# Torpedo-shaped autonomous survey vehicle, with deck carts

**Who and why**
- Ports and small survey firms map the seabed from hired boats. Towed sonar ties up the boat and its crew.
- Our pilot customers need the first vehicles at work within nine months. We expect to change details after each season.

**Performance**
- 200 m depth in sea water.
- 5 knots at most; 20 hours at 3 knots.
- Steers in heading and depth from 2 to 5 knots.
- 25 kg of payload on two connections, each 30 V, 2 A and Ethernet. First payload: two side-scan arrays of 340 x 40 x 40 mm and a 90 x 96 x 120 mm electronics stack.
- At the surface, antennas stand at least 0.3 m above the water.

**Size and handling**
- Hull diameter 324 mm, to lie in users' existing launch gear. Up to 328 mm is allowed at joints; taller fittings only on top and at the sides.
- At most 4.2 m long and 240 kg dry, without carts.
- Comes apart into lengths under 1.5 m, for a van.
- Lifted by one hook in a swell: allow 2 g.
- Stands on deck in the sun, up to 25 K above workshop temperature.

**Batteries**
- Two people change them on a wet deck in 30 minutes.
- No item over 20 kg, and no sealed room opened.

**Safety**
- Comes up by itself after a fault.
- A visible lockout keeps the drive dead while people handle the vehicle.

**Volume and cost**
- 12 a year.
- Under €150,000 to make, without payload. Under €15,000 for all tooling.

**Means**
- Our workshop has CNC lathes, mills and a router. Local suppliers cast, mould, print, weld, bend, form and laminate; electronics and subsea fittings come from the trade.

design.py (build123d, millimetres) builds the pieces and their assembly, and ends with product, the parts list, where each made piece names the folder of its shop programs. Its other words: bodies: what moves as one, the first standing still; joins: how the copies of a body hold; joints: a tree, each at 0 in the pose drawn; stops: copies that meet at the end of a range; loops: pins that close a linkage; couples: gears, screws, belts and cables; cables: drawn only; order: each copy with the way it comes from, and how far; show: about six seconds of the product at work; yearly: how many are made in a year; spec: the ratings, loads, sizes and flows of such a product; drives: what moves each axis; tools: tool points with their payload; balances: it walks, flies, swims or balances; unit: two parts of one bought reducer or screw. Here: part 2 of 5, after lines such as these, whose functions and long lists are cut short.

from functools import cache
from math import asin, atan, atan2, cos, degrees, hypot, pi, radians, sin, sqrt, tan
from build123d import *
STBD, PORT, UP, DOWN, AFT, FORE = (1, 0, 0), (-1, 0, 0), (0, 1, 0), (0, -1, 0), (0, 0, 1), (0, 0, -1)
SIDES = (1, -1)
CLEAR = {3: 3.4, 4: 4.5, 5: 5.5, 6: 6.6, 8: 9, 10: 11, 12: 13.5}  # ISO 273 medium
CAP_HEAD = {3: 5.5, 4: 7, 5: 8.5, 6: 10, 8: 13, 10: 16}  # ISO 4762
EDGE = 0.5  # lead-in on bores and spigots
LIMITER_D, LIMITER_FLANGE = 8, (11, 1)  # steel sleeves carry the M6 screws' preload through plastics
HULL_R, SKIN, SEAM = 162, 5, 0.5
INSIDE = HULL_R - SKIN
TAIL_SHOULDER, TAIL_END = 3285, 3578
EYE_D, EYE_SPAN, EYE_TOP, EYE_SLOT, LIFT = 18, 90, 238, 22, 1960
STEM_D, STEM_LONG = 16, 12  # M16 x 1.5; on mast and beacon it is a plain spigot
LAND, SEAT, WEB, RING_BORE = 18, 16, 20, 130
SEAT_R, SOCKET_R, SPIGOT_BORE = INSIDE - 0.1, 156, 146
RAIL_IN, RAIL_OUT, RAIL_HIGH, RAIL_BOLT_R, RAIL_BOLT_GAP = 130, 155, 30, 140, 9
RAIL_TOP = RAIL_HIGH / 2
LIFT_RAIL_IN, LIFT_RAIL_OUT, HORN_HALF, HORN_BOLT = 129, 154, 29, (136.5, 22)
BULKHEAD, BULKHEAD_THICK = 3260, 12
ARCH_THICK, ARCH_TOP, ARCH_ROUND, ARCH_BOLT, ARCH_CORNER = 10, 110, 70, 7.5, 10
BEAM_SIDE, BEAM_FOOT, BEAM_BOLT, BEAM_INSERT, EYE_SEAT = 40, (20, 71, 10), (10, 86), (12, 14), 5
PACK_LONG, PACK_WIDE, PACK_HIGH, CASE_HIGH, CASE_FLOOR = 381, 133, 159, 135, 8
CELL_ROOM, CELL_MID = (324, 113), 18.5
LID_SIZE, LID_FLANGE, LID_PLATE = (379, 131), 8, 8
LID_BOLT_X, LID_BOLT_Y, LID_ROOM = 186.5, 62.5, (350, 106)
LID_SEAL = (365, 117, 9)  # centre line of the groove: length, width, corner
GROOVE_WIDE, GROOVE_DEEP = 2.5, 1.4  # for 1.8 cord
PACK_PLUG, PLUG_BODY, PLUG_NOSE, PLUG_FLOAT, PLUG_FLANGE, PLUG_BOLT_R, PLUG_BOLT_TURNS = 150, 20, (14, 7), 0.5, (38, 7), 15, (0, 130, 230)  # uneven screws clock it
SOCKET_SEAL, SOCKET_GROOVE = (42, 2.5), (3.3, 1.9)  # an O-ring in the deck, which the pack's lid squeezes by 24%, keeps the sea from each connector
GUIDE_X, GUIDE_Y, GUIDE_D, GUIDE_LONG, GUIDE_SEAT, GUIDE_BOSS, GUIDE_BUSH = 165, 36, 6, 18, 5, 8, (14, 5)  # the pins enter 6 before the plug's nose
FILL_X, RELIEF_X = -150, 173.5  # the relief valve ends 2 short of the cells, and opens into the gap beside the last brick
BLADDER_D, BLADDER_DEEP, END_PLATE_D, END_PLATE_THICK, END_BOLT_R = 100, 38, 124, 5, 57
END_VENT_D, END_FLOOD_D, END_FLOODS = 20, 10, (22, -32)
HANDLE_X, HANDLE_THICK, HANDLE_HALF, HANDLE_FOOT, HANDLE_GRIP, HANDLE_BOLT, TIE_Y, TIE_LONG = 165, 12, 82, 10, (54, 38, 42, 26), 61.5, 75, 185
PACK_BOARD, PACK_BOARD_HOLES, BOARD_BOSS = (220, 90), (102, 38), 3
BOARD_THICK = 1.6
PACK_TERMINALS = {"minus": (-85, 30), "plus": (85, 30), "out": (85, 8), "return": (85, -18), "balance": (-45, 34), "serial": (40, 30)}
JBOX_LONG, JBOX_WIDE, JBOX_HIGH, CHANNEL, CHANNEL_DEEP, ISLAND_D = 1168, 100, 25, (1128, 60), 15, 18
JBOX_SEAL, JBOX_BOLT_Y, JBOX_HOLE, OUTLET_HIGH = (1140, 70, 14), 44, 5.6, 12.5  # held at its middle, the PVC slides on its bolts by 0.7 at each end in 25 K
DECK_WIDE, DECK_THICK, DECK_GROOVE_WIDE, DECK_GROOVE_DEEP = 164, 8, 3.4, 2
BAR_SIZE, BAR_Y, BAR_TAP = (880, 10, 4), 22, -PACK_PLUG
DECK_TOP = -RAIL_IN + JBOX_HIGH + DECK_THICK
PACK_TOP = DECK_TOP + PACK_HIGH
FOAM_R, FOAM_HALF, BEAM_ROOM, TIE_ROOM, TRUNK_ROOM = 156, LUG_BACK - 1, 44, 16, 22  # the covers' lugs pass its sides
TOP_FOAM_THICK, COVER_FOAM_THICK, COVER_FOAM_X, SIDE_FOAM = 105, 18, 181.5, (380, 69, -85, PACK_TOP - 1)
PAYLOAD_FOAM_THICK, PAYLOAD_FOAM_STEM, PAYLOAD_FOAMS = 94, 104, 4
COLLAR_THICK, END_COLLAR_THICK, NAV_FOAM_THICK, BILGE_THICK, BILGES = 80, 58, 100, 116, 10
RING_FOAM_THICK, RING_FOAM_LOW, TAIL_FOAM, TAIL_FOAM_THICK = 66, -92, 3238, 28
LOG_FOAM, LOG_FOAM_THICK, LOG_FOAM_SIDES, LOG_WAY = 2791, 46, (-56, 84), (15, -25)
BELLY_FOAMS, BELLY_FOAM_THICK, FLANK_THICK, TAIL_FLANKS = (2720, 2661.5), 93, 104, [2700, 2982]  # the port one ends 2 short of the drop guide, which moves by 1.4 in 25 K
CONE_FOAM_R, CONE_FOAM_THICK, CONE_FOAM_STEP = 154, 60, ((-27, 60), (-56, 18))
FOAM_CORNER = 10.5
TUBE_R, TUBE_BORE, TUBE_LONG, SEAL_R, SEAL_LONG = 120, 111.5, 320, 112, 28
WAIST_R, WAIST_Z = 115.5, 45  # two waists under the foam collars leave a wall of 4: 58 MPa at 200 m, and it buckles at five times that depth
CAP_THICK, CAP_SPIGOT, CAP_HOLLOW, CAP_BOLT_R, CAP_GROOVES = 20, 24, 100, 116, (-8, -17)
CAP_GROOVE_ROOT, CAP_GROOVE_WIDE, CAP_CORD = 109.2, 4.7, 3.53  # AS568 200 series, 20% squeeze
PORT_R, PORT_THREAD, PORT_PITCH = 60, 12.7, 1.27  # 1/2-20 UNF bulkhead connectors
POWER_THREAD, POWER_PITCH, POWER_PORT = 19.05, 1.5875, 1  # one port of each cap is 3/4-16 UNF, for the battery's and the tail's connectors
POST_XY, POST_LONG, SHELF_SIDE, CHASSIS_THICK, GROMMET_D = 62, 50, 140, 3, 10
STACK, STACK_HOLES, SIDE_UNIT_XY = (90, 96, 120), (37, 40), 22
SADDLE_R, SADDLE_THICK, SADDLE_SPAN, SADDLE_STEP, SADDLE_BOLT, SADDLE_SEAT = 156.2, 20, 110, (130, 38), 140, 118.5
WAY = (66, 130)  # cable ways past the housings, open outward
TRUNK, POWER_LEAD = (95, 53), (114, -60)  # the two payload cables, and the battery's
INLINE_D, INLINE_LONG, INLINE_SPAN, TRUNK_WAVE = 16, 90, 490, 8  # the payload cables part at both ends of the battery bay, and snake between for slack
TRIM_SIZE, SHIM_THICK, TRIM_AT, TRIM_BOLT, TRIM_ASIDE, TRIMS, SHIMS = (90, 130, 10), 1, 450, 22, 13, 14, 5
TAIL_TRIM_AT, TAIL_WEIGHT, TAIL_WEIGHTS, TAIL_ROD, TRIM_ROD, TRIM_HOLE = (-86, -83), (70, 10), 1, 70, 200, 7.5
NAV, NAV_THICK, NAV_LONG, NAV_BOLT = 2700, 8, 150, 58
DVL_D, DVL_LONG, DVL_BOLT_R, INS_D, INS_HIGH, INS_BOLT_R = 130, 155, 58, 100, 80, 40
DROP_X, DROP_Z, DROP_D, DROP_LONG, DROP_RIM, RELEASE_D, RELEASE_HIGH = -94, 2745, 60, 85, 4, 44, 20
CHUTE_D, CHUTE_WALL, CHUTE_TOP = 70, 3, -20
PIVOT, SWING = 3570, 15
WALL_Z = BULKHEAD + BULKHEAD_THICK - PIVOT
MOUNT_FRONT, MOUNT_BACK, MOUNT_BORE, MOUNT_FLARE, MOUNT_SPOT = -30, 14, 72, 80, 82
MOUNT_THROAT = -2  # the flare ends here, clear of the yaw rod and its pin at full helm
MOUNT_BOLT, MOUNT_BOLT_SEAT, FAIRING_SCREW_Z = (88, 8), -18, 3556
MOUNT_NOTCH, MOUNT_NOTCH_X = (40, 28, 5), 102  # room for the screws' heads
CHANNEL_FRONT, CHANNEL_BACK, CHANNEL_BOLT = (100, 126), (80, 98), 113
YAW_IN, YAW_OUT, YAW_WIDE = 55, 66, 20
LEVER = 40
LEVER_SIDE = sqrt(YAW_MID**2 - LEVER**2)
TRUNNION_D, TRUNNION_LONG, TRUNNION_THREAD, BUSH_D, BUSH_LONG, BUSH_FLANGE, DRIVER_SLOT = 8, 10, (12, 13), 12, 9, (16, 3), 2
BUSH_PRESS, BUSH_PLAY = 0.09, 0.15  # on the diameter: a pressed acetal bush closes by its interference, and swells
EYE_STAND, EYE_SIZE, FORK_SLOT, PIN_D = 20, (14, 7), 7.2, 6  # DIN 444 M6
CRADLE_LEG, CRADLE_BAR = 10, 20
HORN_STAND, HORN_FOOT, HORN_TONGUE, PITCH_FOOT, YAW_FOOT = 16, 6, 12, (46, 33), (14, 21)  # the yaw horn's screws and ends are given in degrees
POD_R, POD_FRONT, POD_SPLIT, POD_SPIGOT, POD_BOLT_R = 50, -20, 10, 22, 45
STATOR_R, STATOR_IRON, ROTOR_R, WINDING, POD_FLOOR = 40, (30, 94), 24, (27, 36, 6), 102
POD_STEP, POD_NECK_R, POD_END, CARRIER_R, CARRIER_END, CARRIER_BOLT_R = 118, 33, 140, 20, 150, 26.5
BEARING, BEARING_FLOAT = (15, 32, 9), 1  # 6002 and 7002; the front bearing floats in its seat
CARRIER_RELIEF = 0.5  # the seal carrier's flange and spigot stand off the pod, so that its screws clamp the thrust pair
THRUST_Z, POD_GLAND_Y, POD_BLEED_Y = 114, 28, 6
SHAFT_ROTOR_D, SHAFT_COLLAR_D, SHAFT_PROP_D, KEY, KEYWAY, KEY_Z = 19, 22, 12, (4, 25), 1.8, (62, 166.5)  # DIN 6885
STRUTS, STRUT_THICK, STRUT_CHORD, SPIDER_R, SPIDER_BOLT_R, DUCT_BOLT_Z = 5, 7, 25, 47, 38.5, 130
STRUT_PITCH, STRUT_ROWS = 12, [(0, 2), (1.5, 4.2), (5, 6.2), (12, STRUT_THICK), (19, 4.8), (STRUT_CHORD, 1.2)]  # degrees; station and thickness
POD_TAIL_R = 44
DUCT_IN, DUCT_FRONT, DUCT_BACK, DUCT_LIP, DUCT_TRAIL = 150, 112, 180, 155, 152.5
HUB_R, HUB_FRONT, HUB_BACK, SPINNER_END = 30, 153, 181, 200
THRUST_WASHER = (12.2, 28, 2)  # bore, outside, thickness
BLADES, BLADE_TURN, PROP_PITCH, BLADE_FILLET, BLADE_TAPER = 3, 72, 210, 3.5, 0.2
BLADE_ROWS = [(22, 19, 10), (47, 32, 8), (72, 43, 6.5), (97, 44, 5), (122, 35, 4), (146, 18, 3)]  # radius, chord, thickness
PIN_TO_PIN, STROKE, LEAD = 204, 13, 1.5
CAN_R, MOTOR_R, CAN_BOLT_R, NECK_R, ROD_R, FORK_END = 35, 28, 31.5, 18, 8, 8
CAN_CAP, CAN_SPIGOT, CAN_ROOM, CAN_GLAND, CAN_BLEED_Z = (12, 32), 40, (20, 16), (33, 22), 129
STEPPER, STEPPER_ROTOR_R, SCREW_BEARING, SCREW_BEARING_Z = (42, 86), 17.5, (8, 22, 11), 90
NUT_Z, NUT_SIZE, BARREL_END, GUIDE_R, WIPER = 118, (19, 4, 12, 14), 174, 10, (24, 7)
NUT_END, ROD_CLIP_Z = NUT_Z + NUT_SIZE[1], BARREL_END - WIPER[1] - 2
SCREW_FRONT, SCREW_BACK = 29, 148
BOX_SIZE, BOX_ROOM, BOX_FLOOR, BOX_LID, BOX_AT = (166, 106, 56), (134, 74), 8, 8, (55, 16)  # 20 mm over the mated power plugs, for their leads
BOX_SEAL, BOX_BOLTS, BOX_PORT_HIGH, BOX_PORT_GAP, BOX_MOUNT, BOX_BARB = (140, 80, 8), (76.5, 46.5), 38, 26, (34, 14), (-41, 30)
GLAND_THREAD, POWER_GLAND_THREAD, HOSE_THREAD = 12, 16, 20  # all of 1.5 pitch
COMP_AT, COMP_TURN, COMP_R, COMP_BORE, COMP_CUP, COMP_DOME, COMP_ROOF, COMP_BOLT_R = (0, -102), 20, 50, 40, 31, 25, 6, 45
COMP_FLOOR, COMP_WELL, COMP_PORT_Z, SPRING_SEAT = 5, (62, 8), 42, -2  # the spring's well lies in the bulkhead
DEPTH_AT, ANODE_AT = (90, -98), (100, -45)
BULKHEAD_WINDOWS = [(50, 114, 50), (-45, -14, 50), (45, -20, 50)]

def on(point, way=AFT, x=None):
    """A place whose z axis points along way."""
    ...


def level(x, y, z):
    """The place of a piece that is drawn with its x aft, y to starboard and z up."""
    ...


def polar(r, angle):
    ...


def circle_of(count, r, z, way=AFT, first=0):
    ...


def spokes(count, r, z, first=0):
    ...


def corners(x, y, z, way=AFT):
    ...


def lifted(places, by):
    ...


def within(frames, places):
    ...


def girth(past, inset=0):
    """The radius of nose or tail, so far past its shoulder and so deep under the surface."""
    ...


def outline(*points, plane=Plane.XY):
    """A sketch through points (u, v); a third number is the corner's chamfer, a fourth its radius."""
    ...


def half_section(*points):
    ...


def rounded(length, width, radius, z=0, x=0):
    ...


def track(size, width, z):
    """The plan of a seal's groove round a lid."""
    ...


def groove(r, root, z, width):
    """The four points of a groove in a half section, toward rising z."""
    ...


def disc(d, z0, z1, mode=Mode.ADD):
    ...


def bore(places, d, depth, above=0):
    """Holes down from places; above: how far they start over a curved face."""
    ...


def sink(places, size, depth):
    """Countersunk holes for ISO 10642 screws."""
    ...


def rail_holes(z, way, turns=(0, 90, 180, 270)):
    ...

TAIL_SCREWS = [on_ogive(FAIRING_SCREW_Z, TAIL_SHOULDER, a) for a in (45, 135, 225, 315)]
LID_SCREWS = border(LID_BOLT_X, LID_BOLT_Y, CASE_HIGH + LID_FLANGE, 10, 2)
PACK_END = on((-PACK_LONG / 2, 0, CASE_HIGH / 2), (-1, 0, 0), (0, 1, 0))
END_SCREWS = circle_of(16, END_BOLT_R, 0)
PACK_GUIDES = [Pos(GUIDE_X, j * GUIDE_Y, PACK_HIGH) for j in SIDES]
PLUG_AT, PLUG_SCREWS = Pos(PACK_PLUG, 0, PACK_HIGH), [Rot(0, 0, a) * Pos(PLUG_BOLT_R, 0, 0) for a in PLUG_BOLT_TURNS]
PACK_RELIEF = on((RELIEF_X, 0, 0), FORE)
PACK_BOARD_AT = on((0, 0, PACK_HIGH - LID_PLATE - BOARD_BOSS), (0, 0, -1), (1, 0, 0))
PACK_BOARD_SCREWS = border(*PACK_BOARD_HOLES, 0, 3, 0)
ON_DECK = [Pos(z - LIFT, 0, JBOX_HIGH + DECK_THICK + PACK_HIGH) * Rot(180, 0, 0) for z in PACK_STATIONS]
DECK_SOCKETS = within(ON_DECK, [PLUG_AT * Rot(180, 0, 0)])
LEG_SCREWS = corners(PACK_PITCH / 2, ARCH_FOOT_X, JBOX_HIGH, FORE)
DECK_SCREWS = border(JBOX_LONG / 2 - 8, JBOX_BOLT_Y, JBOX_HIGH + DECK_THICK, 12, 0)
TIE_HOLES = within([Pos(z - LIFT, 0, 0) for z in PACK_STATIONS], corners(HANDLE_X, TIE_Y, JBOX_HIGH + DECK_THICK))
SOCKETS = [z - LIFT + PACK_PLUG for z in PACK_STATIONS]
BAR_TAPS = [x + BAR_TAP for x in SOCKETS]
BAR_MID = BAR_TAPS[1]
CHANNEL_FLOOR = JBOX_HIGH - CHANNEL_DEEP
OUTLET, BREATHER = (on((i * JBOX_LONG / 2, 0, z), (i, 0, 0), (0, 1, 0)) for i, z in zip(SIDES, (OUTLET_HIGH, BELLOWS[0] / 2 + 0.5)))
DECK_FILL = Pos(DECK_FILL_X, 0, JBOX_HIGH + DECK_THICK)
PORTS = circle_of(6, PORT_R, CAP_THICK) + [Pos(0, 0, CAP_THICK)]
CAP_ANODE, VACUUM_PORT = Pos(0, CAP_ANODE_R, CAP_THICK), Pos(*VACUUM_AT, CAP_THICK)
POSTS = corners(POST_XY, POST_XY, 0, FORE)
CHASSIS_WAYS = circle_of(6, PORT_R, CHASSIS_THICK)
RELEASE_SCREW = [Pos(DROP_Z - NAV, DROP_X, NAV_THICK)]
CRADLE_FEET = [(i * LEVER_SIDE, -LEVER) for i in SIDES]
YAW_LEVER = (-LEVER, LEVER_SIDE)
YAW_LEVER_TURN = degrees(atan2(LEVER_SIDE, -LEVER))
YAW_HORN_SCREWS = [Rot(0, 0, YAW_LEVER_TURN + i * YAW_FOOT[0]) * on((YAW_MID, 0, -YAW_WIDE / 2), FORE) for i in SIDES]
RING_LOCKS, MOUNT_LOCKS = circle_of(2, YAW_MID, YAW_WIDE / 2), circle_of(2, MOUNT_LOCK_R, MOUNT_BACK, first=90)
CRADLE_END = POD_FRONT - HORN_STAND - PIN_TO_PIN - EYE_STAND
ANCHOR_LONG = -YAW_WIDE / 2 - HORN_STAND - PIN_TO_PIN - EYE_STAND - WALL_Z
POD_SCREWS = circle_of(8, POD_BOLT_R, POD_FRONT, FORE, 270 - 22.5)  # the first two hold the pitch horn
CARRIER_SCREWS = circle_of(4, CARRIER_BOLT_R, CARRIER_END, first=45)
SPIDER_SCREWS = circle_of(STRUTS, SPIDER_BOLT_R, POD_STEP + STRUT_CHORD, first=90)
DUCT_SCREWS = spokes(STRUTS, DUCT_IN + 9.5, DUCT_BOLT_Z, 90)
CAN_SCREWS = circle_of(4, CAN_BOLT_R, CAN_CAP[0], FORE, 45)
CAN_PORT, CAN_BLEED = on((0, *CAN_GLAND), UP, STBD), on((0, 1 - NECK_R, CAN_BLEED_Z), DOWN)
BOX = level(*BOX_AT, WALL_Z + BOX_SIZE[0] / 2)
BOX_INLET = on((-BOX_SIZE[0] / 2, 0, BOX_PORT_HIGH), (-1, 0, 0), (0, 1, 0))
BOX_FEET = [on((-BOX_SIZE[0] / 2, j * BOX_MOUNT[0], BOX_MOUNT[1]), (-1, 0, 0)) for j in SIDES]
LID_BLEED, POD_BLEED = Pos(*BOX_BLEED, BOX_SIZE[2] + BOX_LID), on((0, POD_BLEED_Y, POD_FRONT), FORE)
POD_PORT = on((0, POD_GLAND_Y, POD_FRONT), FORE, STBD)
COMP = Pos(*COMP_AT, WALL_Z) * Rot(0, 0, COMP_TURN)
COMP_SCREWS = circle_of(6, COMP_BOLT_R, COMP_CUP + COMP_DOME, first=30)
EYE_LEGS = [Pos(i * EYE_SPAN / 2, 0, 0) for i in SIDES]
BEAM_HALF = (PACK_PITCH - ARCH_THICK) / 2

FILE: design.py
BEAM_ENDS = [on((i * BEAM_HALF, j * BEAM_BOLT[0], BEAM_BOLT[1] - ARCH_TOP), (i, 0, 0)) for i in (-1, 1) for j in SIDES]


@cache
def make_lift_beam():
    long, low, blend = BEAM_FOOT
    side = [(BEAM_HALF - long, 0, 0, blend), (BEAM_HALF - long, low - ARCH_TOP), (BEAM_HALF, low - ARCH_TOP, 2), (BEAM_HALF, BEAM_SIDE, BEAM_SIDE / 2)]
    with BuildPart() as beam:
        extrude(outline(*side, *[(-x, *rest) for x, *rest in side[::-1]], plane=Plane.XZ), BEAM_SIDE / 2, both=True)
        bore(BEAM_ENDS, BEAM_INSERT[0], long)
        bore(lifted(EYE_LEGS, BEAM_SIDE), EYE_D + 0.5, EYE_SEAT)
        bore(lifted(EYE_LEGS, BEAM_SIDE), CLEAR[10], BEAM_SIDE)
    return beam.part


def collar_section(outer, inner, low, corner):
    """Half a ring round a housing, with a notch for spine or keel and two that the cables are laid into."""
    with BuildSketch() as sketch:
        Circle(outer)
        Circle(inner, mode=Mode.SUBTRACT)
        split(bisect_by=Plane.ZX.offset(low))
        with Locations((0, RAIL_IN - 0.5)):
            RectangleRounded(RAIL_HIGH + 2 * corner, 60, corner, align=(Align.CENTER, Align.MIN), mode=Mode.SUBTRACT)
        with Locations(*[(i * WAY[0], WAY[1] + HULL_R / 2) for i in SIDES]):
            SlotCenterToCenter(HULL_R, 2 * corner, rotation=90, mode=Mode.SUBTRACT)
    return sketch.sketch


SADDLE_SCREWS = [on((i * SADDLE_BOLT, SADDLE_STEP[1], 0), UP) for i in SIDES]


@cache
def make_saddle():
    with BuildPart() as saddle:
        extrude(collar_section(SADDLE_R, SADDLE_SEAT, RAIL_TOP, 6.5), SADDLE_THICK / 2, both=True)
        with BuildSketch(), Locations(*[(i * (SADDLE_STEP[0] + 20), SADDLE_STEP[1]) for i in SIDES]):
            RectangleRounded(40, 120, 4.5, align=(Align.CENTER, Align.MIN))
        extrude(amount=SADDLE_THICK, both=True, mode=Mode.SUBTRACT)
        bore(SADDLE_SCREWS, LIMITER_D, SADDLE_STEP[1])
    return saddle.part


@cache
def make_nav_plate():
    half, ear = NAV_LONG / 2, NAV_BOLT - 17
    side = [(half, RAIL_OUT - 3, 0, 5), (ear, RAIL_OUT - 3, 0, 5), (ear, RAIL_IN - 1, 0, 8), (-ear, RAIL_IN - 1, 0, 8), (-ear, RAIL_OUT - 3, 0, 5), (-half, RAIL_OUT - 3, 0, 5)]
    with BuildPart() as plate:
        extrude(outline(*side, *[(-x, -y, *corner) for x, y, *corner in side]), NAV_THICK)
        bore(corners(NAV_BOLT, SADDLE_BOLT, NAV_THICK) + RELEASE_SCREW, CLEAR[6], NAV_THICK)
        bore(circle_of(4, DVL_BOLT_R, NAV_THICK, first=45), CLEAR[5], NAV_THICK)
        sink(circle_of(4, INS_BOLT_R, 0, FORE), 5, NAV_THICK)
    return plate.part


@cache
def make_drop_weight():
    """Its rim keeps it from sliding off the magnet."""
    seat = RELEASE_D / 2 + 0.5
    with BuildPart() as weight:
        revolve(half_section((0, -DROP_LONG), (DROP_D / 2, -DROP_LONG, 2), (DROP_D / 2, DROP_RIM, 2), (seat, DROP_RIM, 1), (seat, 0), (0, 0)), Axis.Z)
    return weight.part


@cache
def make_drop_guide():
    """Cemented into the tail trough: it leads the weight out at any heel."""
    with BuildPart() as tube:
        with BuildSketch(Plane(level(DROP_X, CHUTE_TOP, 0))):
            Circle(CHUTE_D / 2)
            Circle(CHUTE_D / 2 - CHUTE_WALL, mode=Mode.SUBTRACT)
        extrude(amount=-HULL_R)
        disc(2 * INSIDE - 0.1, -CHUTE_D, CHUTE_D, Mode.INTERSECT)
    return tube.part


def trim_plate(thick):
    with BuildPart() as weight:
        extrude(rounded(*TRIM_SIZE[:2], 8), thick)
        bore([Pos(i * TRIM_BOLT, -TRIM_ASIDE, thick) for i in SIDES], TRIM_HOLE, thick)
    return weight.part


@cache
def make_trim_weight():
    return trim_plate(TRIM_SIZE[2])


@cache
def make_trim_shim():
    return trim_plate(SHIM_THICK)


@cache
def make_tail_weight():
    return sleeve(TRIM_HOLE, *TAIL_WEIGHT)


# ---------------------------------------------------------------- foam


def crown(low):
    with BuildSketch() as sketch:
        Circle(FOAM_R)
        with Locations((0, low)):
            Rectangle(2 * FOAM_HALF, FOAM_R, align=(Align.CENTER, Align.MIN), mode=Mode.INTERSECT)
    return sketch.sketch


@cache
def make_top_foam():
    with BuildPart() as foam:
        extrude(crown(PACK_TOP), TOP_FOAM_THICK / 2, both=True)
    return foam.part


@cache
def make_middle_foam():
    with BuildPart() as foam:
        with BuildSketch():
            add(crown(PACK_TOP))
            with Locations((0, ARCH_TOP - 12)):  # room for the lift beam and its screws
                RectangleRounded(BEAM_ROOM, FOAM_R, FOAM_CORNER, align=(Align.CENTER, Align.MIN), mode=Mode.SUBTRACT)
        extrude(amount=TOP_FOAM_THICK / 2, both=True)
    return foam.part


@cache
def make_side_foam():
    length, inner, low, high = SIDE_FOAM
    with BuildPart() as foam:
        extrude(outline((inner, low), (LIFT_RAIL_IN, low), (LIFT_RAIL_IN, high), (inner, high)), length / 2, both=True)
        with Locations(*[(inner, 0, i * HANDLE_X) for i in SIDES]):  # for the packs' tie rods
            Box(2 * (TIE_Y + 5 - inner), 2 * HULL_R, TIE_ROOM, mode=Mode.SUBTRACT)
        with Locations((TRUNK[0], high, 0)):  # for a payload cable and its connector
            Box(TRUNK_ROOM, 2 * (high - TRUNK[1]) + INLINE_D, length, mode=Mode.SUBTRACT)
    return foam.part


def cheek(thick, *points, r=FOAM_R, notches=()):
    """notches: a cable's place, and the angle toward which its way is open."""
    with BuildPart() as foam:
        with BuildSketch():
            add(outline(*points))
            Circle(r, mode=Mode.INTERSECT)
            for at, angle in notches:
                with Locations(Pos(*at) * Rot(0, 0, angle) * Pos(HULL_R / 2, 0)):
                    SlotCenterToCenter(HULL_R, 2 * FOAM_CORNER, mode=Mode.SUBTRACT)
        extrude(amount=thick / 2, both=True)
    return foam.part


@cache
def make_payload_foam():
    """It goes down between the rails, and its stem between the sonar arrays."""
    side = [(PAYLOAD_FOAM_STEM, -RAIL_IN), (PAYLOAD_FOAM_STEM, 7 - RAIL_TOP, 0, FOAM_CORNER), (LIFT_RAIL_IN - 0.5, 7 - RAIL_TOP), (LIFT_RAIL_IN - 0.5, HULL_R)]
    return cheek(PAYLOAD_FOAM_THICK, *side, *[(-x, *rest) for x, *rest in side[::-1]], notches=[((i * TRUNK[0], TRUNK[1]), 90 - 90 * i) for i in SIDES])


@cache
def make_flank_foam():
    """Glued on or under a side rail, between the fairings' lugs."""
    return cheek(FLANK_THICK, (RAIL_IN, RAIL_TOP), (HULL_R, RAIL_TOP), (HULL_R, SIDE_FOAM[3]), (RAIL_IN, SIDE_FOAM[3]))


@cache
def make_belly_foam():
    """Glued under the nav plate, beside the Doppler log."""
    inner, outer = DVL_D / 2 + 1, RAIL_IN - 1
    return cheek(BELLY_FOAM_THICK, (inner, -HULL_R), (outer, -HULL_R), (outer, RAIL_TOP), (inner, RAIL_TOP), notches=[(POWER_LEAD, 0)])


@cache
def make_bilge_foam():
    inner, step, under, top = JBOX_WIDE / 2, DECK_WIDE / 2 + 4, DECK_TOP - DECK_THICK - 4, SIDE_FOAM[2] - 1
    return cheek(BILGE_THICK, (inner, -HULL_R), (HULL_R, -HULL_R), (HULL_R, top), (step, top), (step, under, 0, FOAM_CORNER), (inner, under))


@cache
def make_cover_foam():
    """Glued into the battery cover; it stands over a pack's end, beside the lift beam."""
    inner, low = BEAM_ROOM / 2, PACK_TOP + 1
    return cheek(COVER_FOAM_THICK, (inner, low), (FOAM_HALF, low), (FOAM_HALF, HULL_R), (inner, HULL_R), r=INSIDE - 0.05)


@cache
def make_nav_foam():
    step, low = INS_D / 2 + 5, RAIL_TOP + NAV_THICK + 7
    return cheek(NAV_FOAM_THICK, (step, low), (RAIL_IN, low), (RAIL_IN, RAIL_OUT), (RAIL_TOP, RAIL_OUT), (RAIL_TOP, low + INS_HIGH), (step, low + INS_HIGH, 0, FOAM_CORNER), notches=[(TRUNK, 0)])


@cache
def make_ring_foam():
    """Fills a joint; the junction box's fittings lie under it."""
    return cheek(RING_FOAM_THICK, (-HULL_R, RING_FOAM_LOW), (HULL_R, RING_FOAM_LOW), (HULL_R, HULL_R), (-HULL_R, HULL_R), r=RING_BORE - 0.1,
                 notches=[((i * TRUNK[0], TRUNK[1]), 90 - 60 * i) for i in SIDES])


@cache
def make_tail_foam():
    """A quarter; it comes away with its fairing, past the spine and the cables of depth sensor and tail."""
    inner, outer = RAIL_TOP + 1, RAIL_IN - 1
    return cheek(TAIL_FOAM_THICK, (inner, SEAM), (outer, SEAM), (outer, HULL_R), (inner, HULL_R), r=INSIDE - 0.05, notches=[((DEPTH_AT[0], -DEPTH_AT[1]), 270), ((BOX_AT[0] - 2, BOX_AT[1] + BOX_PORT_HIGH), 270)])


@cache
def make_log_foam():
    """Glued into the tail trough, behind the Doppler log."""
    (port, starboard), top = LOG_FOAM_SIDES, RAIL_TOP - 2
    return cheek(LOG_FOAM_THICK, (port, -HULL_R), (starboard, -HULL_R), (starboard, top), (port, top), r=INSIDE - 0.05, notches=[(LOG_WAY, 90)])


@cache
def make_cone_foam():
    """Glued behind the bulkhead, clear of the yaw anchor and the thruster's hose."""
    (inner, high), (outer, low) = CONE_FOAM_STEP
    return cheek(CONE_FOAM_THICK, (inner, HULL_R), (-HULL_R, HULL_R), (-HULL_R, low), (outer, low), (outer, high, 0, FOAM_CORNER), (inner, high), r=CONE_FOAM_R)


def collar(thick, inner):
    """Glued to the main housing, with which it passes between the side rails."""
    with BuildPart() as foam:
        extrude(collar_section(FOAM_R, inner, SEAM, 11), thick)
        Box(2 * RAIL_IN - 2, 2 * HULL_R, 2 * thick, mode=Mode.INTERSECT)
    return foam.part


@cache
def make_collar_foam():
    return collar(COLLAR_THICK, WAIST_R)


@cache
def make_end_foam():
    return collar(END_COLLAR_THICK, TUBE_R)


# ---------------------------------------------------------------- batteries


@cache
def make_pack_case():
    with BuildPart() as case:
        extrude(rounded(PACK_LONG, PACK_WIDE, 3), CASE_HIGH)
        extrude(rounded(*CELL_ROOM, 11, CASE_FLOOR, CELL_MID), CASE_HIGH, mode=Mode.SUBTRACT)
        bore(lifted(LID_SCREWS, -LID_FLANGE), 3, 11)
        bore([PACK_END], END_PLATE_D + 0.4, END_PLATE_THICK)
        bore([PACK_END], BLADDER_D + 8, END_PLATE_THICK + 1.6)  # squeezes the bladder's rim
        bore([PACK_END], BLADDER_D, BLADDER_DEEP)
        bore([PACK_END], 12, PACK_LONG / 2)
        bore(within([PACK_END], lifted(END_SCREWS, -END_PLATE_THICK)), 3, 10)
        bore(corners(HANDLE_X, HANDLE_BOLT, 0, FORE), 4, 14)
        bore([PACK_RELIEF], PORT_THREAD, CASE_FLOOR)
    return case.part


@cache
def make_pack_lid():
    """The board's heat sink."""
    roof, heads, (x, y) = PACK_HIGH - LID_PLATE, CAP_HEAD[3] + 1.5, (LID_ROOM[0] / 2, LID_ROOM[1] / 2)
    boss_x, boss_y = GUIDE_X - GUIDE_BOSS, GUIDE_Y - GUIDE_BOSS
    room = [(-x, y, 0, 8), (boss_x, y, 0, 8), (boss_x, boss_y, 0, 8), (x, boss_y, 0, 8)]
    with BuildPart() as lid:
        extrude(rounded(*LID_SIZE, 3, CASE_HIGH), LID_FLANGE)
        extrude(rounded(2 * LID_BOLT_X - heads, 2 * LID_BOLT_Y - heads, 6, CASE_HIGH), PACK_HIGH - CASE_HIGH)
        extrude(outline(*room, *[(u, -v, *corner) for u, v, *corner in room[::-1]], plane=Plane.XY.offset(CASE_HIGH)), roof - CASE_HIGH, mode=Mode.SUBTRACT)
        extrude(track(LID_SEAL, GROOVE_WIDE, CASE_HIGH), GROOVE_DEEP, mode=Mode.SUBTRACT)
        with Locations(*lifted(PACK_BOARD_SCREWS, roof - BOARD_BOSS / 2)):
            Cylinder(3.5, BOARD_BOSS)
        bore(within([PACK_BOARD_AT], PACK_BOARD_SCREWS), 3, 7.5)
        bore(LID_SCREWS, CLEAR[3], LID_FLANGE)
        bore([PLUG_AT], PLUG_BODY, LID_PLATE)
        sink(within([PLUG_AT], PLUG_SCREWS), 3, LID_PLATE)
        bore([Pos(FILL_X, 0, PACK_HIGH)], 8, LID_PLATE)
        bore(PACK_GUIDES, GUIDE_D + 0.2, GUIDE_LONG - GUIDE_SEAT + 1)
        bore(PACK_GUIDES, *GUIDE_BUSH)
    return lid.part


@cache
def make_guide_bush():
    """Catches a pack that is 3 mm off."""
    r, deep = GUIDE_BUSH[0] / 2 + 0.015, GUIDE_BUSH[1]
    with BuildPart() as bush:
        revolve(half_section((GUIDE_D / 2 + 0.1, -deep), (r, -deep, EDGE), (r, 0), (GUIDE_D / 2 + 0.1, 0, 3)), Axis.Z)
    return bush.part


@cache
def make_pack_end_plate():
    with BuildPart() as plate:
        disc(END_PLATE_D, -END_PLATE_THICK, 0)
        bore([Pos()], END_VENT_D, END_PLATE_THICK)  # lets the sea press on the bladder
        bore([Pos(k * END_FLOODS[0], -END_FLOODS[1], 0) for k in (-1, 0, 1)], END_FLOOD_D, END_PLATE_THICK)
        sink(END_SCREWS, 3, END_PLATE_THICK)
    return plate.part


HANDLE_SCREWS, TIE_BOLTS = ([on((i * x, HANDLE_FOOT, 0), UP) for i in SIDES] for x in (HANDLE_BOLT, TIE_Y))


@cache
def make_pack_handle():
    outer, top, inner, under = HANDLE_GRIP
    side = [(inner, under, 0, 8), (inner, 0), (HANDLE_HALF, 0), (HANDLE_HALF, HANDLE_FOOT), (outer, HANDLE_FOOT, 0, 3.5), (outer, top, 0, 16)]
    with BuildPart() as handle:
        extrude(outline(*side, *[(-x, *rest) for x, *rest in side[::-1]]), HANDLE_THICK / 2, both=True)
        bore(HANDLE_SCREWS, CLEAR[4], HANDLE_FOOT)
        bore(TIE_BOLTS, CLEAR[6], HANDLE_FOOT)
    return handle.part


def bare_board(size, screws, d, corner=3):
    with BuildPart() as board:
        extrude(rounded(*size, corner), BOARD_THICK)
        bore(lifted(screws, BOARD_THICK), d, BOARD_THICK)
    return board.part


@cache
def make_pack_board():
    with BuildPart() as board:
        add(bare_board(PACK_BOARD, PACK_BOARD_SCREWS, 3.2))
        bore([Pos(*PACK_TERMINALS[name], BOARD_THICK) for name in ("minus", "plus", "out", "return")], 4.4, BOARD_THICK)  # for leads up to 6 mm2
    return board.part


@cache
def make_junction_box():
    with BuildPart() as box:
        extrude(rounded(JBOX_LONG, JBOX_WIDE, 4), JBOX_HIGH)
        with BuildSketch(Plane.XY.offset(CHANNEL_FLOOR)):
            RectangleRounded(*CHANNEL, 10)
            Circle(ISLAND_D / 2, mode=Mode.SUBTRACT)
        extrude(amount=CHANNEL_DEEP, mode=Mode.SUBTRACT)
        extrude(track(JBOX_SEAL, DECK_GROOVE_WIDE, JBOX_HIGH), -DECK_GROOVE_DEEP, mode=Mode.SUBTRACT)
        bore(lifted(DECK_SCREWS, -DECK_THICK), JBOX_HOLE, JBOX_HIGH)
        bore([on((0, 0, 0), FORE)], 6, 19)
        bore([Pos(x, j * BAR_Y, CHANNEL_FLOOR) for x in BAR_TAPS for j in SIDES], 3, 7.5)
        for port, d in ((OUTLET, POWER_GLAND_THREAD), (BREATHER, GLAND_THREAD)):
            bore([port], d, (JBOX_LONG - CHANNEL[0]) / 2 + 1)
    return box.part


@cache
def make_pack_deck():
    """The junction box's lid, which the packs stand on; it hangs on the arches."""
    with BuildPart() as deck:
        extrude(rounded(JBOX_LONG, DECK_WIDE, 4, JBOX_HIGH), DECK_THICK)
        sink(DECK_SCREWS, 4, DECK_THICK)
        sink(LEG_SCREWS, 6, DECK_THICK)
        bore(DECK_SOCKETS, PLUG_BODY, DECK_THICK)
        sink(within(DECK_SOCKETS, PLUG_SCREWS), 3, DECK_THICK)
        with BuildSketch(Plane.XY.offset(JBOX_HIGH + DECK_THICK)), Locations(*[(x, 0) for x in SOCKETS]):
            Circle(SOCKET_SEAL[0] / 2 + SOCKET_GROOVE[0])
            Circle(SOCKET_SEAL[0] / 2, mode=Mode.SUBTRACT)
        extrude(amount=-SOCKET_GROOVE[1], mode=Mode.SUBTRACT)
        bore(TIE_HOLES, 6, DECK_THICK)
        bore([DECK_FILL], 8, DECK_THICK)
        bore([p * Rot(180, 0, 0) for p in within(ON_DECK, PACK_GUIDES)], GUIDE_D, GUIDE_SEAT)
    return deck.part


@cache
def make_bus_bar():
    """The leads are soldered to it."""
    with BuildPart() as bar:
        Box(*BAR_SIZE, align=(Align.CENTER, Align.CENTER, Align.MIN))
        bore([Pos(x - BAR_MID, 0, BAR_SIZE[2]) for x in BAR_TAPS], CLEAR[3], BAR_SIZE[2])
    return bar.part


# ---------------------------------------------------------------- dry housings


@cache
def make_housing_tube():
    end = TUBE_LONG / 2
    mouth = [(TUBE_BORE, end - SEAL_LONG), (SEAL_R, end - SEAL_LONG), (SEAL_R, end - 3), (SEAL_R + 1, end), (TUBE_R, end, EDGE),
             *groove(TUBE_R, SADDLE_SEAT, SADDLE_SPAN, SADDLE_THICK + 0.6)[::-1], *groove(TUBE_R, WAIST_R, WAIST_Z, COLLAR_THICK + 1)[::-1]]
    with BuildPart() as tube:
        revolve(half_section(*mouth, *[(r, -z, *corner) for r, z, *corner in mouth[::-1]]), Axis.Z)
        bore(circle_of(8, CAP_BOLT_R, end) + circle_of(8, CAP_BOLT_R, -end, FORE), 4, 14)
    return tube.part


def end_cap(ports):
    r = SEAL_R - 0.05
    with BuildPart() as cap:
        revolve(half_section(
            (0, 0), (CAP_HOLLOW, 0, 0, 2), (CAP_HOLLOW, -CAP_SPIGOT, 1), (r, -CAP_SPIGOT, 1), *[p for z in CAP_GROOVES[::-1] for p in groove(r, CAP_GROOVE_ROOT, z, CAP_GROOVE_WIDE)],
            (r, 0), (TUBE_R, 0), (TUBE_R, CAP_THICK, EDGE), (0, CAP_THICK)), Axis.Z)
        bore(circle_of(8, CAP_BOLT_R, CAP_THICK), CLEAR[4], CAP_THICK)
        bore(circle_of(2, CAP_BOLT_R, CAP_THICK, first=67.5), 4, CAP_THICK)  # screws in these jack the cap out
        if ports:
            bore(PORTS + [VACUUM_PORT], PORT_THREAD, CAP_THICK)
            bore([PORTS[POWER_PORT]], POWER_THREAD, CAP_THICK)
            bore([CAP_ANODE], 6, 14)
            bore(POSTS, 4, 12)
    return cap.part


@cache
def make_port_cap():
    return end_cap(True)


@cache
def make_blank_cap():
    return end_cap(False)


@cache
def make_chassis():
    with BuildPart() as plate:
        extrude(rounded(SHELF_SIDE + 10, SHELF_SIDE + 10, 13), CHASSIS_THICK)
        bore(corners(POST_XY, POST_XY, CHASSIS_THICK) + corners(*STACK_HOLES, CHASSIS_THICK), CLEAR[4], CHASSIS_THICK)
        bore(CHASSIS_WAYS, GROMMET_D, CHASSIS_THICK)
    return plate.part


@cache
def make_power_board():
    return bare_board((SHELF_SIDE, SHELF_SIDE), corners(POST_XY, POST_XY, 0), 4.3, 8)


# ---------------------------------------------------------------- tailcone


@cache
def make_bulkhead():
    def spot(x, y):
        return [Pos(x, y, WALL_Z)]

    with BuildPart() as plate:
        disc(2 * SEAT_R, WALL_Z - BULKHEAD_THICK, WALL_Z)
        plain = rail_holes(WALL_Z, AFT, (0, 90, 180)) + corners(CHANNEL_BOLT, RAIL_BOLT_GAP, WALL_Z) + spot(*YAW_LEVER)
        bore(plain + [BOX * p * Rot(180, 0, 0) for p in BOX_FEET], CLEAR[6], BULKHEAD_THICK)
        bore([BOX * BOX_INLET * Rot(180, 0, 0)], 26, BULKHEAD_THICK)
        bore(within([COMP], lifted(COMP_SCREWS, -COMP_CUP - COMP_DOME)), 4, BULKHEAD_THICK)
        bore(spot(*DEPTH_AT), STEM_D, BULKHEAD_THICK)
        bore(spot(*ANODE_AT) + spot(*TAIL_TRIM_AT), 6, BULKHEAD_THICK)
        for x, y, d in BULKHEAD_WINDOWS + [(*COMP_AT, COMP_WELL[0])]:
            bore(spot(x, y), d, BULKHEAD_THICK)
    return plate.part


@cache
def make_tail_channel():
    (a, b), (c, d), wall = CHANNEL_FRONT, CHANNEL_BACK, 4
    plan = [(WALL_Z, a), (MOUNT_FRONT, c), (MOUNT_FRONT, d), (WALL_Z, b)]

    def inside(z, front, back, by):
        return z, front + (back - front) * (z - WALL_Z) / (MOUNT_FRONT - WALL_Z) + by, 0, 4.5

    z0, z1 = WALL_Z + 28, MOUNT_FRONT - 26
    with BuildPart() as channel:
        extrude(outline(*plan, plane=Plane.ZX), RAIL_TOP, both=True)
        extrude(outline(inside(z0, a, c, wall), inside(z1, a, c, wall), inside(z1, b, d, -wall), inside(z0, b, d, -wall), plane=Plane.ZX.offset(RAIL_TOP)), wall - RAIL_HIGH, mode=Mode.SUBTRACT)
        bore([on((CHANNEL_BOLT, j * RAIL_BOLT_GAP, WALL_Z), FORE) for j in SIDES], 6, 20)
        bore([Pos(MOUNT_BOLT[0], j * MOUNT_BOLT[1], MOUNT_FRONT) for j in SIDES], 5, 18)
    return channel.part


@cache
def make_gimbal_mount():
    def skin(z):
        return girth(PIVOT + z - TAIL_SHOULDER, SKIN + 0.1), z

    with BuildPart() as ring:
        with BuildSketch(Plane.XZ):
            with BuildLine():
                Polyline(skin(MOUNT_BACK), (MOUNT_BORE + 1, MOUNT_BACK), (MOUNT_BORE, MOUNT_BACK - 1), (MOUNT_BORE, MOUNT_THROAT), (MOUNT_FLARE, MOUNT_FRONT), skin(MOUNT_FRONT))
                ThreePointArc(skin(MOUNT_FRONT), skin(0), skin(MOUNT_BACK))
            make_face()
        revolve(axis=Axis.Z)
        bore(spokes(2, MOUNT_SPOT, 0, 90), TRUNNION_THREAD[0], MOUNT_SPOT - MOUNT_BORE + 1)
        bore(spokes(2, MOUNT_SPOT, 0, 90), 14, 0, 15)
        bore(MOUNT_LOCKS, 3, MOUNT_BACK)
        bore(corners(*MOUNT_BOLT, MOUNT_BOLT_SEAT), CLEAR[5], MOUNT_BOLT_SEAT - MOUNT_FRONT)
        for i in SIDES:
            extrude(rounded(*MOUNT_NOTCH, MOUNT_BOLT_SEAT, i * MOUNT_NOTCH_X), MOUNT_BACK - MOUNT_BOLT_SEAT, mode=Mode.SUBTRACT)
        bore(within([Pos(0, 0, -PIVOT)], TAIL_SCREWS), 4, SKIN + 11)
    return ring.part


def bush_seats(places, depth):
    bore(places, BUSH_D, depth)
    bore(places, BUSH_FLANGE[0] + 1, 0, 3)


@cache
def make_yaw_ring():
    half = YAW_WIDE / 2
    with BuildPart() as ring:
        revolve(half_section((YAW_IN, -half, 1), (YAW_OUT, -half, EDGE), (YAW_OUT, half, EDGE), (YAW_IN, half, 1)), Axis.Z)
        bush_seats(spokes(2, YAW_OUT - 1, 0, 90), YAW_OUT - YAW_IN)
        bore(spokes(2, YAW_OUT, 0), TRUNNION_THREAD[0], YAW_OUT - YAW_IN + 1, 1)
        bore(RING_LOCKS, 3, half)
        bore([Pos(*foot, half) for foot in CRADLE_FEET], CLEAR[5], YAW_WIDE)
        bore(YAW_HORN_SCREWS, 4, 14)
    return ring.part


def horn_tongue(place):
    """It stands forward from a place, with its pin along that place's x."""
    with Locations(place):
        Box(EYE_SIZE[1], HORN_TONGUE, HORN_STAND + EYE_SIZE[0] / 2, align=(Align.CENTER, Align.CENTER, Align.MIN))
    bore([place * on((EYE_SIZE[1] / 2, 0, HORN_STAND), STBD)], PIN_D, EYE_SIZE[1])

@cache
def make_yaw_horn():
    with BuildPart() as horn:
        with BuildSketch(Plane.XY.offset(-YAW_WIDE / 2)) as foot:
            Circle(YAW_OUT + 1.5)
            Circle(YAW_IN - 1.5, mode=Mode.SUBTRACT)
            Polygon((0, 0), *[polar(2 * YAW_OUT, YAW_LEVER_TURN + i * YAW_FOOT[1]) for i in (-1, 1)], align=None, mode=Mode.INTERSECT)
            fillet(foot.vertices(), 3)
        extrude(amount=-HORN_FOOT)
        horn_tongue(on((*YAW_LEVER, -YAW_WIDE / 2), FORE, UP))
        bore(lifted(YAW_HORN_SCREWS, HORN_FOOT), CLEAR[4], HORN_FOOT)
    return horn.part


@cache
def make_pitch_horn():
    wide, inner = PITCH_FOOT
    with BuildPart() as horn:
        with BuildSketch(Plane.XY.offset(POD_FRONT)) as foot:
            Circle(POD_R)
            with Locations((0, -inner)):
                Rectangle(wide, POD_R, align=(Align.CENTER, Align.MAX), mode=Mode.INTERSECT)
            fillet(foot.vertices(), 3)
        extrude(amount=-HORN_FOOT)
        horn_tongue(on((0, -LEVER, POD_FRONT), FORE, STBD))
        bore(lifted(POD_SCREWS[:2], HORN_FOOT), CLEAR[4], HORN_FOOT)
    return horn.part


@cache
def make_trunnion():
    thread, length = TRUNNION_THREAD
    r = (TRUNNION_D - BUSH_PLAY) / 2
    with BuildPart() as pin:
        revolve(half_section((0, -TRUNNION_LONG), (r, -TRUNNION_LONG, EDGE), (r, 0), (thread / 2, 0, 0.7), (thread / 2, length, 0.7), (0, length)), Axis.Z)
        with Locations((0, 0, length)):
            Box(DRIVER_SLOT, 2 * thread, 5, mode=Mode.SUBTRACT)
    return pin.part


@cache
def make_pivot_bush():
    (flange, thick), r = BUSH_FLANGE, (BUSH_D + BUSH_PRESS) / 2
    with BuildPart() as bush:
        revolve(half_section((TRUNNION_D / 2, -BUSH_LONG), (r, -BUSH_LONG, EDGE), (r, 0), (flange / 2, 0), (flange / 2, thick), (TRUNNION_D / 2, thick, 0.3)), Axis.Z)
    return bush.part


@cache
def make_pitch_cradle():
    """Swings with the yaw ring and carries the pitch actuator."""
    inner, outer, root, bar = LEVER_SIDE - CRADLE_LEG / 2, LEVER_SIDE + CRADLE_LEG / 2, -YAW_WIDE / 2, CRADLE_END - CRADLE_BAR
    side = [(CRADLE_END, inner, 0, 20), (root, inner), (root, outer), (bar, outer, 0, 30)]
    with BuildPart() as cradle:
        extrude(outline(*side, *[(z, -x, *corner) for z, x, *corner in side[::-1]], plane=Plane.ZX), CRADLE_LEG / 2, both=True)
        bore([Pos(x, 0, root) for x, _ in CRADLE_FEET], 5, 15)
        bore([on((0, 0, bar), FORE)], 6, CRADLE_BAR)
    return cradle.part


@cache
def make_yaw_anchor():
    with BuildPart() as post:
        revolve(half_section((0, 0), (10, 0, EDGE), (10, ANCHOR_LONG, 2), (0, ANCHOR_LONG)), Axis.Z)
        bore([on((0, 0, 0), FORE), Pos(0, 0, ANCHOR_LONG)], 6, 18)
    return post.part


@cache
def make_pod_cap():
    r, seat = STATOR_R - 0.025, POD_SPIGOT - BEARING[2] - BEARING_FLOAT
    with BuildPart() as cap:
        revolve(half_section(
            (0, POD_FRONT), (POD_R, POD_FRONT, 1), (POD_R, POD_SPLIT), (r, POD_SPLIT), *groove(r, STATOR_R - 2, POD_SPLIT + 6, 3.4), (r, POD_SPIGOT, 1),
            (BEARING[1] / 2, POD_SPIGOT, EDGE), (BEARING[1] / 2, seat), (13, seat), (13, -8), (0, -8)), Axis.Z)
        bush_seats(spokes(2, POD_R - 1, 0), BUSH_LONG + 3)
        bore(POD_SCREWS, CLEAR[4], POD_SPLIT - POD_FRONT)
        bore([POD_PORT], HOSE_THREAD, 14)
        bore([POD_PORT], 12, POD_SPIGOT - POD_FRONT)
        bore([POD_BLEED], 6, -8 - POD_FRONT)
    return cap.part


@cache
def make_pod():
    seat, iron = THRUST_Z + 2 * BEARING[2] - CARRIER_RELIEF, STATOR_IRON[1]
    with BuildPart() as pod:
        revolve(half_section(
            (STATOR_R, POD_SPLIT, 1), (POD_R, POD_SPLIT), (POD_R, iron, 0, 100), (POD_TAIL_R, POD_STEP), (POD_NECK_R - 0.025, POD_STEP), (POD_NECK_R - 0.025, POD_END, EDGE),
            (CARRIER_R, POD_END, 1), (CARRIER_R, seat), (BEARING[1] / 2, seat, EDGE), (BEARING[1] / 2, THRUST_Z), (13.5, THRUST_Z), (13.5, POD_FLOOR),
            (WINDING[1] + 1, POD_FLOOR), (WINDING[1] + 1, iron), (STATOR_R, iron)), Axis.Z)
        bore(lifted(POD_SCREWS, POD_FRONT - POD_SPLIT), 4, 14)
        bore(lifted(SPIDER_SCREWS, -STRUT_CHORD), 4, 12)
        bore(lifted(CARRIER_SCREWS, POD_END - CARRIER_END), 4, 14)
    return pod.part


LIP_SEAL = (26, 7)  # DIN 3760 15 x 26 x 7


@cache
def make_seal_carrier():
    r, front, seat, flange = CARRIER_R - 0.025, THRUST_Z + 2 * BEARING[2], CARRIER_END - LIP_SEAL[1], POD_END + CARRIER_RELIEF
    with BuildPart() as carrier:
        revolve(half_section(
            (13.5, front), (r, front, EDGE), *groove(r, CARRIER_R - 1.2, front + 3.5, 2), (r, flange), (POD_NECK_R - 0.2, flange), (POD_NECK_R - 0.2, CARRIER_END, EDGE),
            (LIP_SEAL[0] / 2, CARRIER_END, EDGE), (LIP_SEAL[0] / 2, seat), (10, seat), (10, POD_END), (13.5, POD_END)), Axis.Z)
        sink(CARRIER_SCREWS, 4, CARRIER_END - POD_END)
    return carrier.part


KEY_SEATS = [on((d / 2 - 2.5, 0, z), STBD, AFT) for d, z in zip((SHAFT_ROTOR_D, SHAFT_PROP_D), KEY_Z)]
SHAFT_SHOULDER, SHAFT_END = HUB_FRONT - THRUST_WASHER[2], HUB_BACK - 1


@cache
def make_prop_shaft():
    journal, rotor, prop, iron = BEARING[0] / 2 + 0.003, SHAFT_ROTOR_D / 2 - 0.015, SHAFT_PROP_D / 2 - 0.015, STATOR_IRON[1]
    front = POD_SPIGOT - BEARING[2] - 1
    with BuildPart() as shaft:
        revolve(half_section(
            (0, front), (journal, front, EDGE), (journal, POD_SPIGOT), (rotor, POD_SPIGOT, 0.3), (rotor, iron), (SHAFT_COLLAR_D / 2, iron), (SHAFT_COLLAR_D / 2, iron + 6),
            (rotor, iron + 6), (rotor, THRUST_Z), (journal, THRUST_Z), *groove(journal, 7.15, THRUST_Z + 2 * BEARING[2] + 0.55, 1.1), (journal, SHAFT_SHOULDER, EDGE),
            (prop, SHAFT_SHOULDER), (prop, SHAFT_END, EDGE), (0, SHAFT_END)), Axis.Z)
        with BuildSketch(*[Plane(p) for p in KEY_SEATS]):
            SlotOverall(KEY[1], KEY[0])
        extrude(amount=KEY[0], mode=Mode.SUBTRACT)
        bore([Pos(0, 0, SHAFT_END)], 5, 15)
    return shaft.part


def keyed_bore(d, z0, z1):
    disc(d, z0, z1, Mode.SUBTRACT)
    extrude(outline((0, -KEY[0] / 2), (d / 2 + KEYWAY, -KEY[0] / 2), (d / 2 + KEYWAY, KEY[0] / 2), (0, KEY[0] / 2), plane=Plane.XY.offset(z0)), z1 - z0, mode=Mode.SUBTRACT)


@cache
def make_propeller():
    middle = (HUB_FRONT + HUB_BACK) / 2
    with BuildPart() as blade:
        for r, chord, thick in BLADE_ROWS:
            angle = atan(PROP_PITCH / (2 * pi * r))
            with BuildSketch(Plane((r, 0, middle), x_dir=(0, cos(angle), sin(angle)), z_dir=(1, 0, 0))):
                with BuildLine():
                    Spline(*[(chord / 2 * sin(t), thick / 2 * cos(t) * (1 - BLADE_TAPER * sin(t))) for t in (k * pi / 8 for k in range(16))], periodic=True)
                make_face()
        loft()
    with BuildPart() as propeller:
        with Locations(Rot(0, 0, 180 / BLADES)):
            disc(2 * HUB_R, HUB_FRONT, HUB_BACK)
        with PolarLocations(0, BLADES):
            add(blade.part)
        fillet([e for e in propeller.edges() if e.geom_type == GeomType.BSPLINE and all(abs(hypot((e @ t).X, (e @ t).Y) - HUB_R) < 0.1 for t in (0, 0.3, 0.6))], BLADE_FILLET)
        keyed_bore(SHAFT_PROP_D, HUB_FRONT, HUB_BACK)
    return propeller.part


@cache
def make_thrust_washer():
    """Spreads the thrust and the screw's preload over the acetal hub."""
    return sleeve(*THRUST_WASHER)


SPINNER_SEAT = HUB_BACK + 13


@cache
def make_spinner():
    with BuildPart() as spinner:
        revolve(half_section((0, HUB_BACK), (HUB_R, HUB_BACK), (HUB_R, HUB_BACK + 8, 0, 10), (9, SPINNER_END, 0, 8), (0, SPINNER_END)), Axis.Z)
        bore([Pos(0, 0, SPINNER_END)], CLEAR[5], SPINNER_END - HUB_BACK)
        bore([Pos(0, 0, SPINNER_END)], 10, SPINNER_END - SPINNER_SEAT)
    return spinner.part


@cache
def make_duct_spider():
    """Five struts on one hub. They are pitched vanes that swirl the water against the propeller: at any speed they take back about four fifths of its torque."""
    with BuildPart() as spider:
        for z, thick in STRUT_ROWS:
            hub, aside = SPIDER_R - (STRUT_THICK - thick) / 2, (POD_STEP + z - DUCT_BOLT_Z) * tan(radians(STRUT_PITCH))
            with BuildSketch(Plane.XY.offset(POD_STEP + z)) as plan:
                with Locations(Rot(0, 0, 90 + degrees(asin(aside / hub)))):
                    Circle(hub)
                with PolarLocations(0, STRUTS, 90), Locations((0, aside)):
                    Rectangle(DUCT_IN + 15, thick, align=(Align.MIN, Align.CENTER))
                fillet([v for v in plan.vertices() if abs(hypot(v.X, v.Y) - hub) < 0.01], 8)
        loft()
        disc(2 * DUCT_IN - 0.1, POD_STEP, POD_STEP + STRUT_CHORD, Mode.INTERSECT)
        disc(2 * POD_NECK_R, POD_STEP, POD_STEP + STRUT_CHORD, Mode.SUBTRACT)
        bore(SPIDER_SCREWS, CLEAR[4], STRUT_CHORD)
        bore(SPIDER_SCREWS, 7.5, 4.5)
        bore(DUCT_SCREWS, 4, 24)
    return spider.part


@cache
def make_duct():
    with BuildPart() as duct:
        revolve(half_section((DUCT_IN, DUCT_BACK), (DUCT_IN, DUCT_FRONT + 10, 0, 15), (DUCT_LIP, DUCT_FRONT, 0, 3), (HULL_R, DUCT_FRONT, 0, 3), (DUCT_TRAIL, DUCT_BACK)), Axis.Z)
        sink(DUCT_SCREWS, 4, 10)
    return duct.part


def fork(z, way):
    """A slot and pin hole for an eye bolt or a horn, open toward way along z."""
    with Locations((0, 0, z + way * (FORK_END - EYE_SIZE[0] / 2 - 2) / 2)):
        Box(FORK_SLOT, 2 * ROD_R + 2, FORK_END + EYE_SIZE[0] / 2 + 2, mode=Mode.SUBTRACT)
    bore([on((ROD_R + 1, 0, z), STBD)], PIN_D, 2 * ROD_R + 2)


@cache
def make_actuator_cap():
    (front, back), (room, floor), r = CAN_CAP, CAN_ROOM, MOTOR_R - 0.025
    with BuildPart() as cap:
        revolve(half_section(
            (0, -FORK_END), (ROD_R, -FORK_END, 1), (ROD_R, front), (CAN_R, front, EDGE), (CAN_R, back), (r, back), *groove(r, MOTOR_R - 1.2, back + 4.5, 2),
            (r, CAN_SPIGOT, EDGE), (room, CAN_SPIGOT), (room, floor), (0, floor)), Axis.Z)
        fork(0, -1)
        bore(CAN_SCREWS, CLEAR[3], back - front)
        bore([CAN_PORT], GLAND_THREAD, CAN_GLAND[0] - room + 2)
        bore([CAN_PORT], 18, 0, 3)
    return cap.part


@cache
def make_actuator_barrel():
    front, seat, floor, wiper = CAN_CAP[1], SCREW_BEARING_Z + SCREW_BEARING[2], NUT_Z - STROKE, ROD_CLIP_Z - 2
    r = SCREW_BEARING[1] / 2
    with BuildPart() as barrel:
        revolve(half_section(
            (MOTOR_R, front, 1), (CAN_R, front), (CAN_R, STEPPER[1] + 3, 0, 10), (NECK_R, floor), (NECK_R, BARREL_END, 1), (WIPER[0] / 2, BARREL_END, EDGE),
            *groove(WIPER[0] / 2, WIPER[0] / 2 + 0.6, ROD_CLIP_Z + 0.65, 1.3)[::-1], (WIPER[0] / 2, wiper), (GUIDE_R, wiper, EDGE),
            (GUIDE_R, floor), (ROD_R, floor), (ROD_R, seat), (r, seat), *groove(r, r + 0.5, SCREW_BEARING_Z - 0.55, 1.1)[::-1],
            (r, STEPPER[1], EDGE), (MOTOR_R, STEPPER[1])), Axis.Z)
        bore(lifted(CAN_SCREWS, CAN_CAP[0] - front), 3, 13)
        bore([CAN_BLEED], 6, NECK_R - GUIDE_R + 1)
        bore([CAN_BLEED], 11, 0, 2)
    return barrel.part


@cache
def make_rod_bush():
    """Its inner end is the stroke's outer stop; a circlip backs it."""
    front, back, r = NUT_END + STROKE, ROD_CLIP_Z, GUIDE_R + BUSH_PRESS / 2
    with BuildPart() as bush:
        revolve(half_section((ROD_R, front), (r, front, 0.3), (r, back - 2), (WIPER[0] / 2 - 0.3, back - 2), (WIPER[0] / 2 - 0.3, back), (ROD_R, back, 0.3)), Axis.Z)
    return bush.part


@cache
def make_actuator_rod():
    end, r = PIN_TO_PIN + FORK_END, ROD_R - BUSH_PLAY / 2
    with BuildPart() as rod:
        revolve(half_section((0, NUT_END), (r, NUT_END, 0.3), (r, end, 2), (0, end)), Axis.Z)
        bore([on((0, 0, NUT_END), FORE)], NUT_SIZE[2], NUT_SIZE[3] + 0.5)
        bore([on((0, 0, NUT_END), FORE)], 9, SCREW_BACK + STROKE + 3 - NUT_END)
        fork(PIN_TO_PIN, 1)
    return rod.part


CLIP_Z = -2 * ROD_R - 0.2
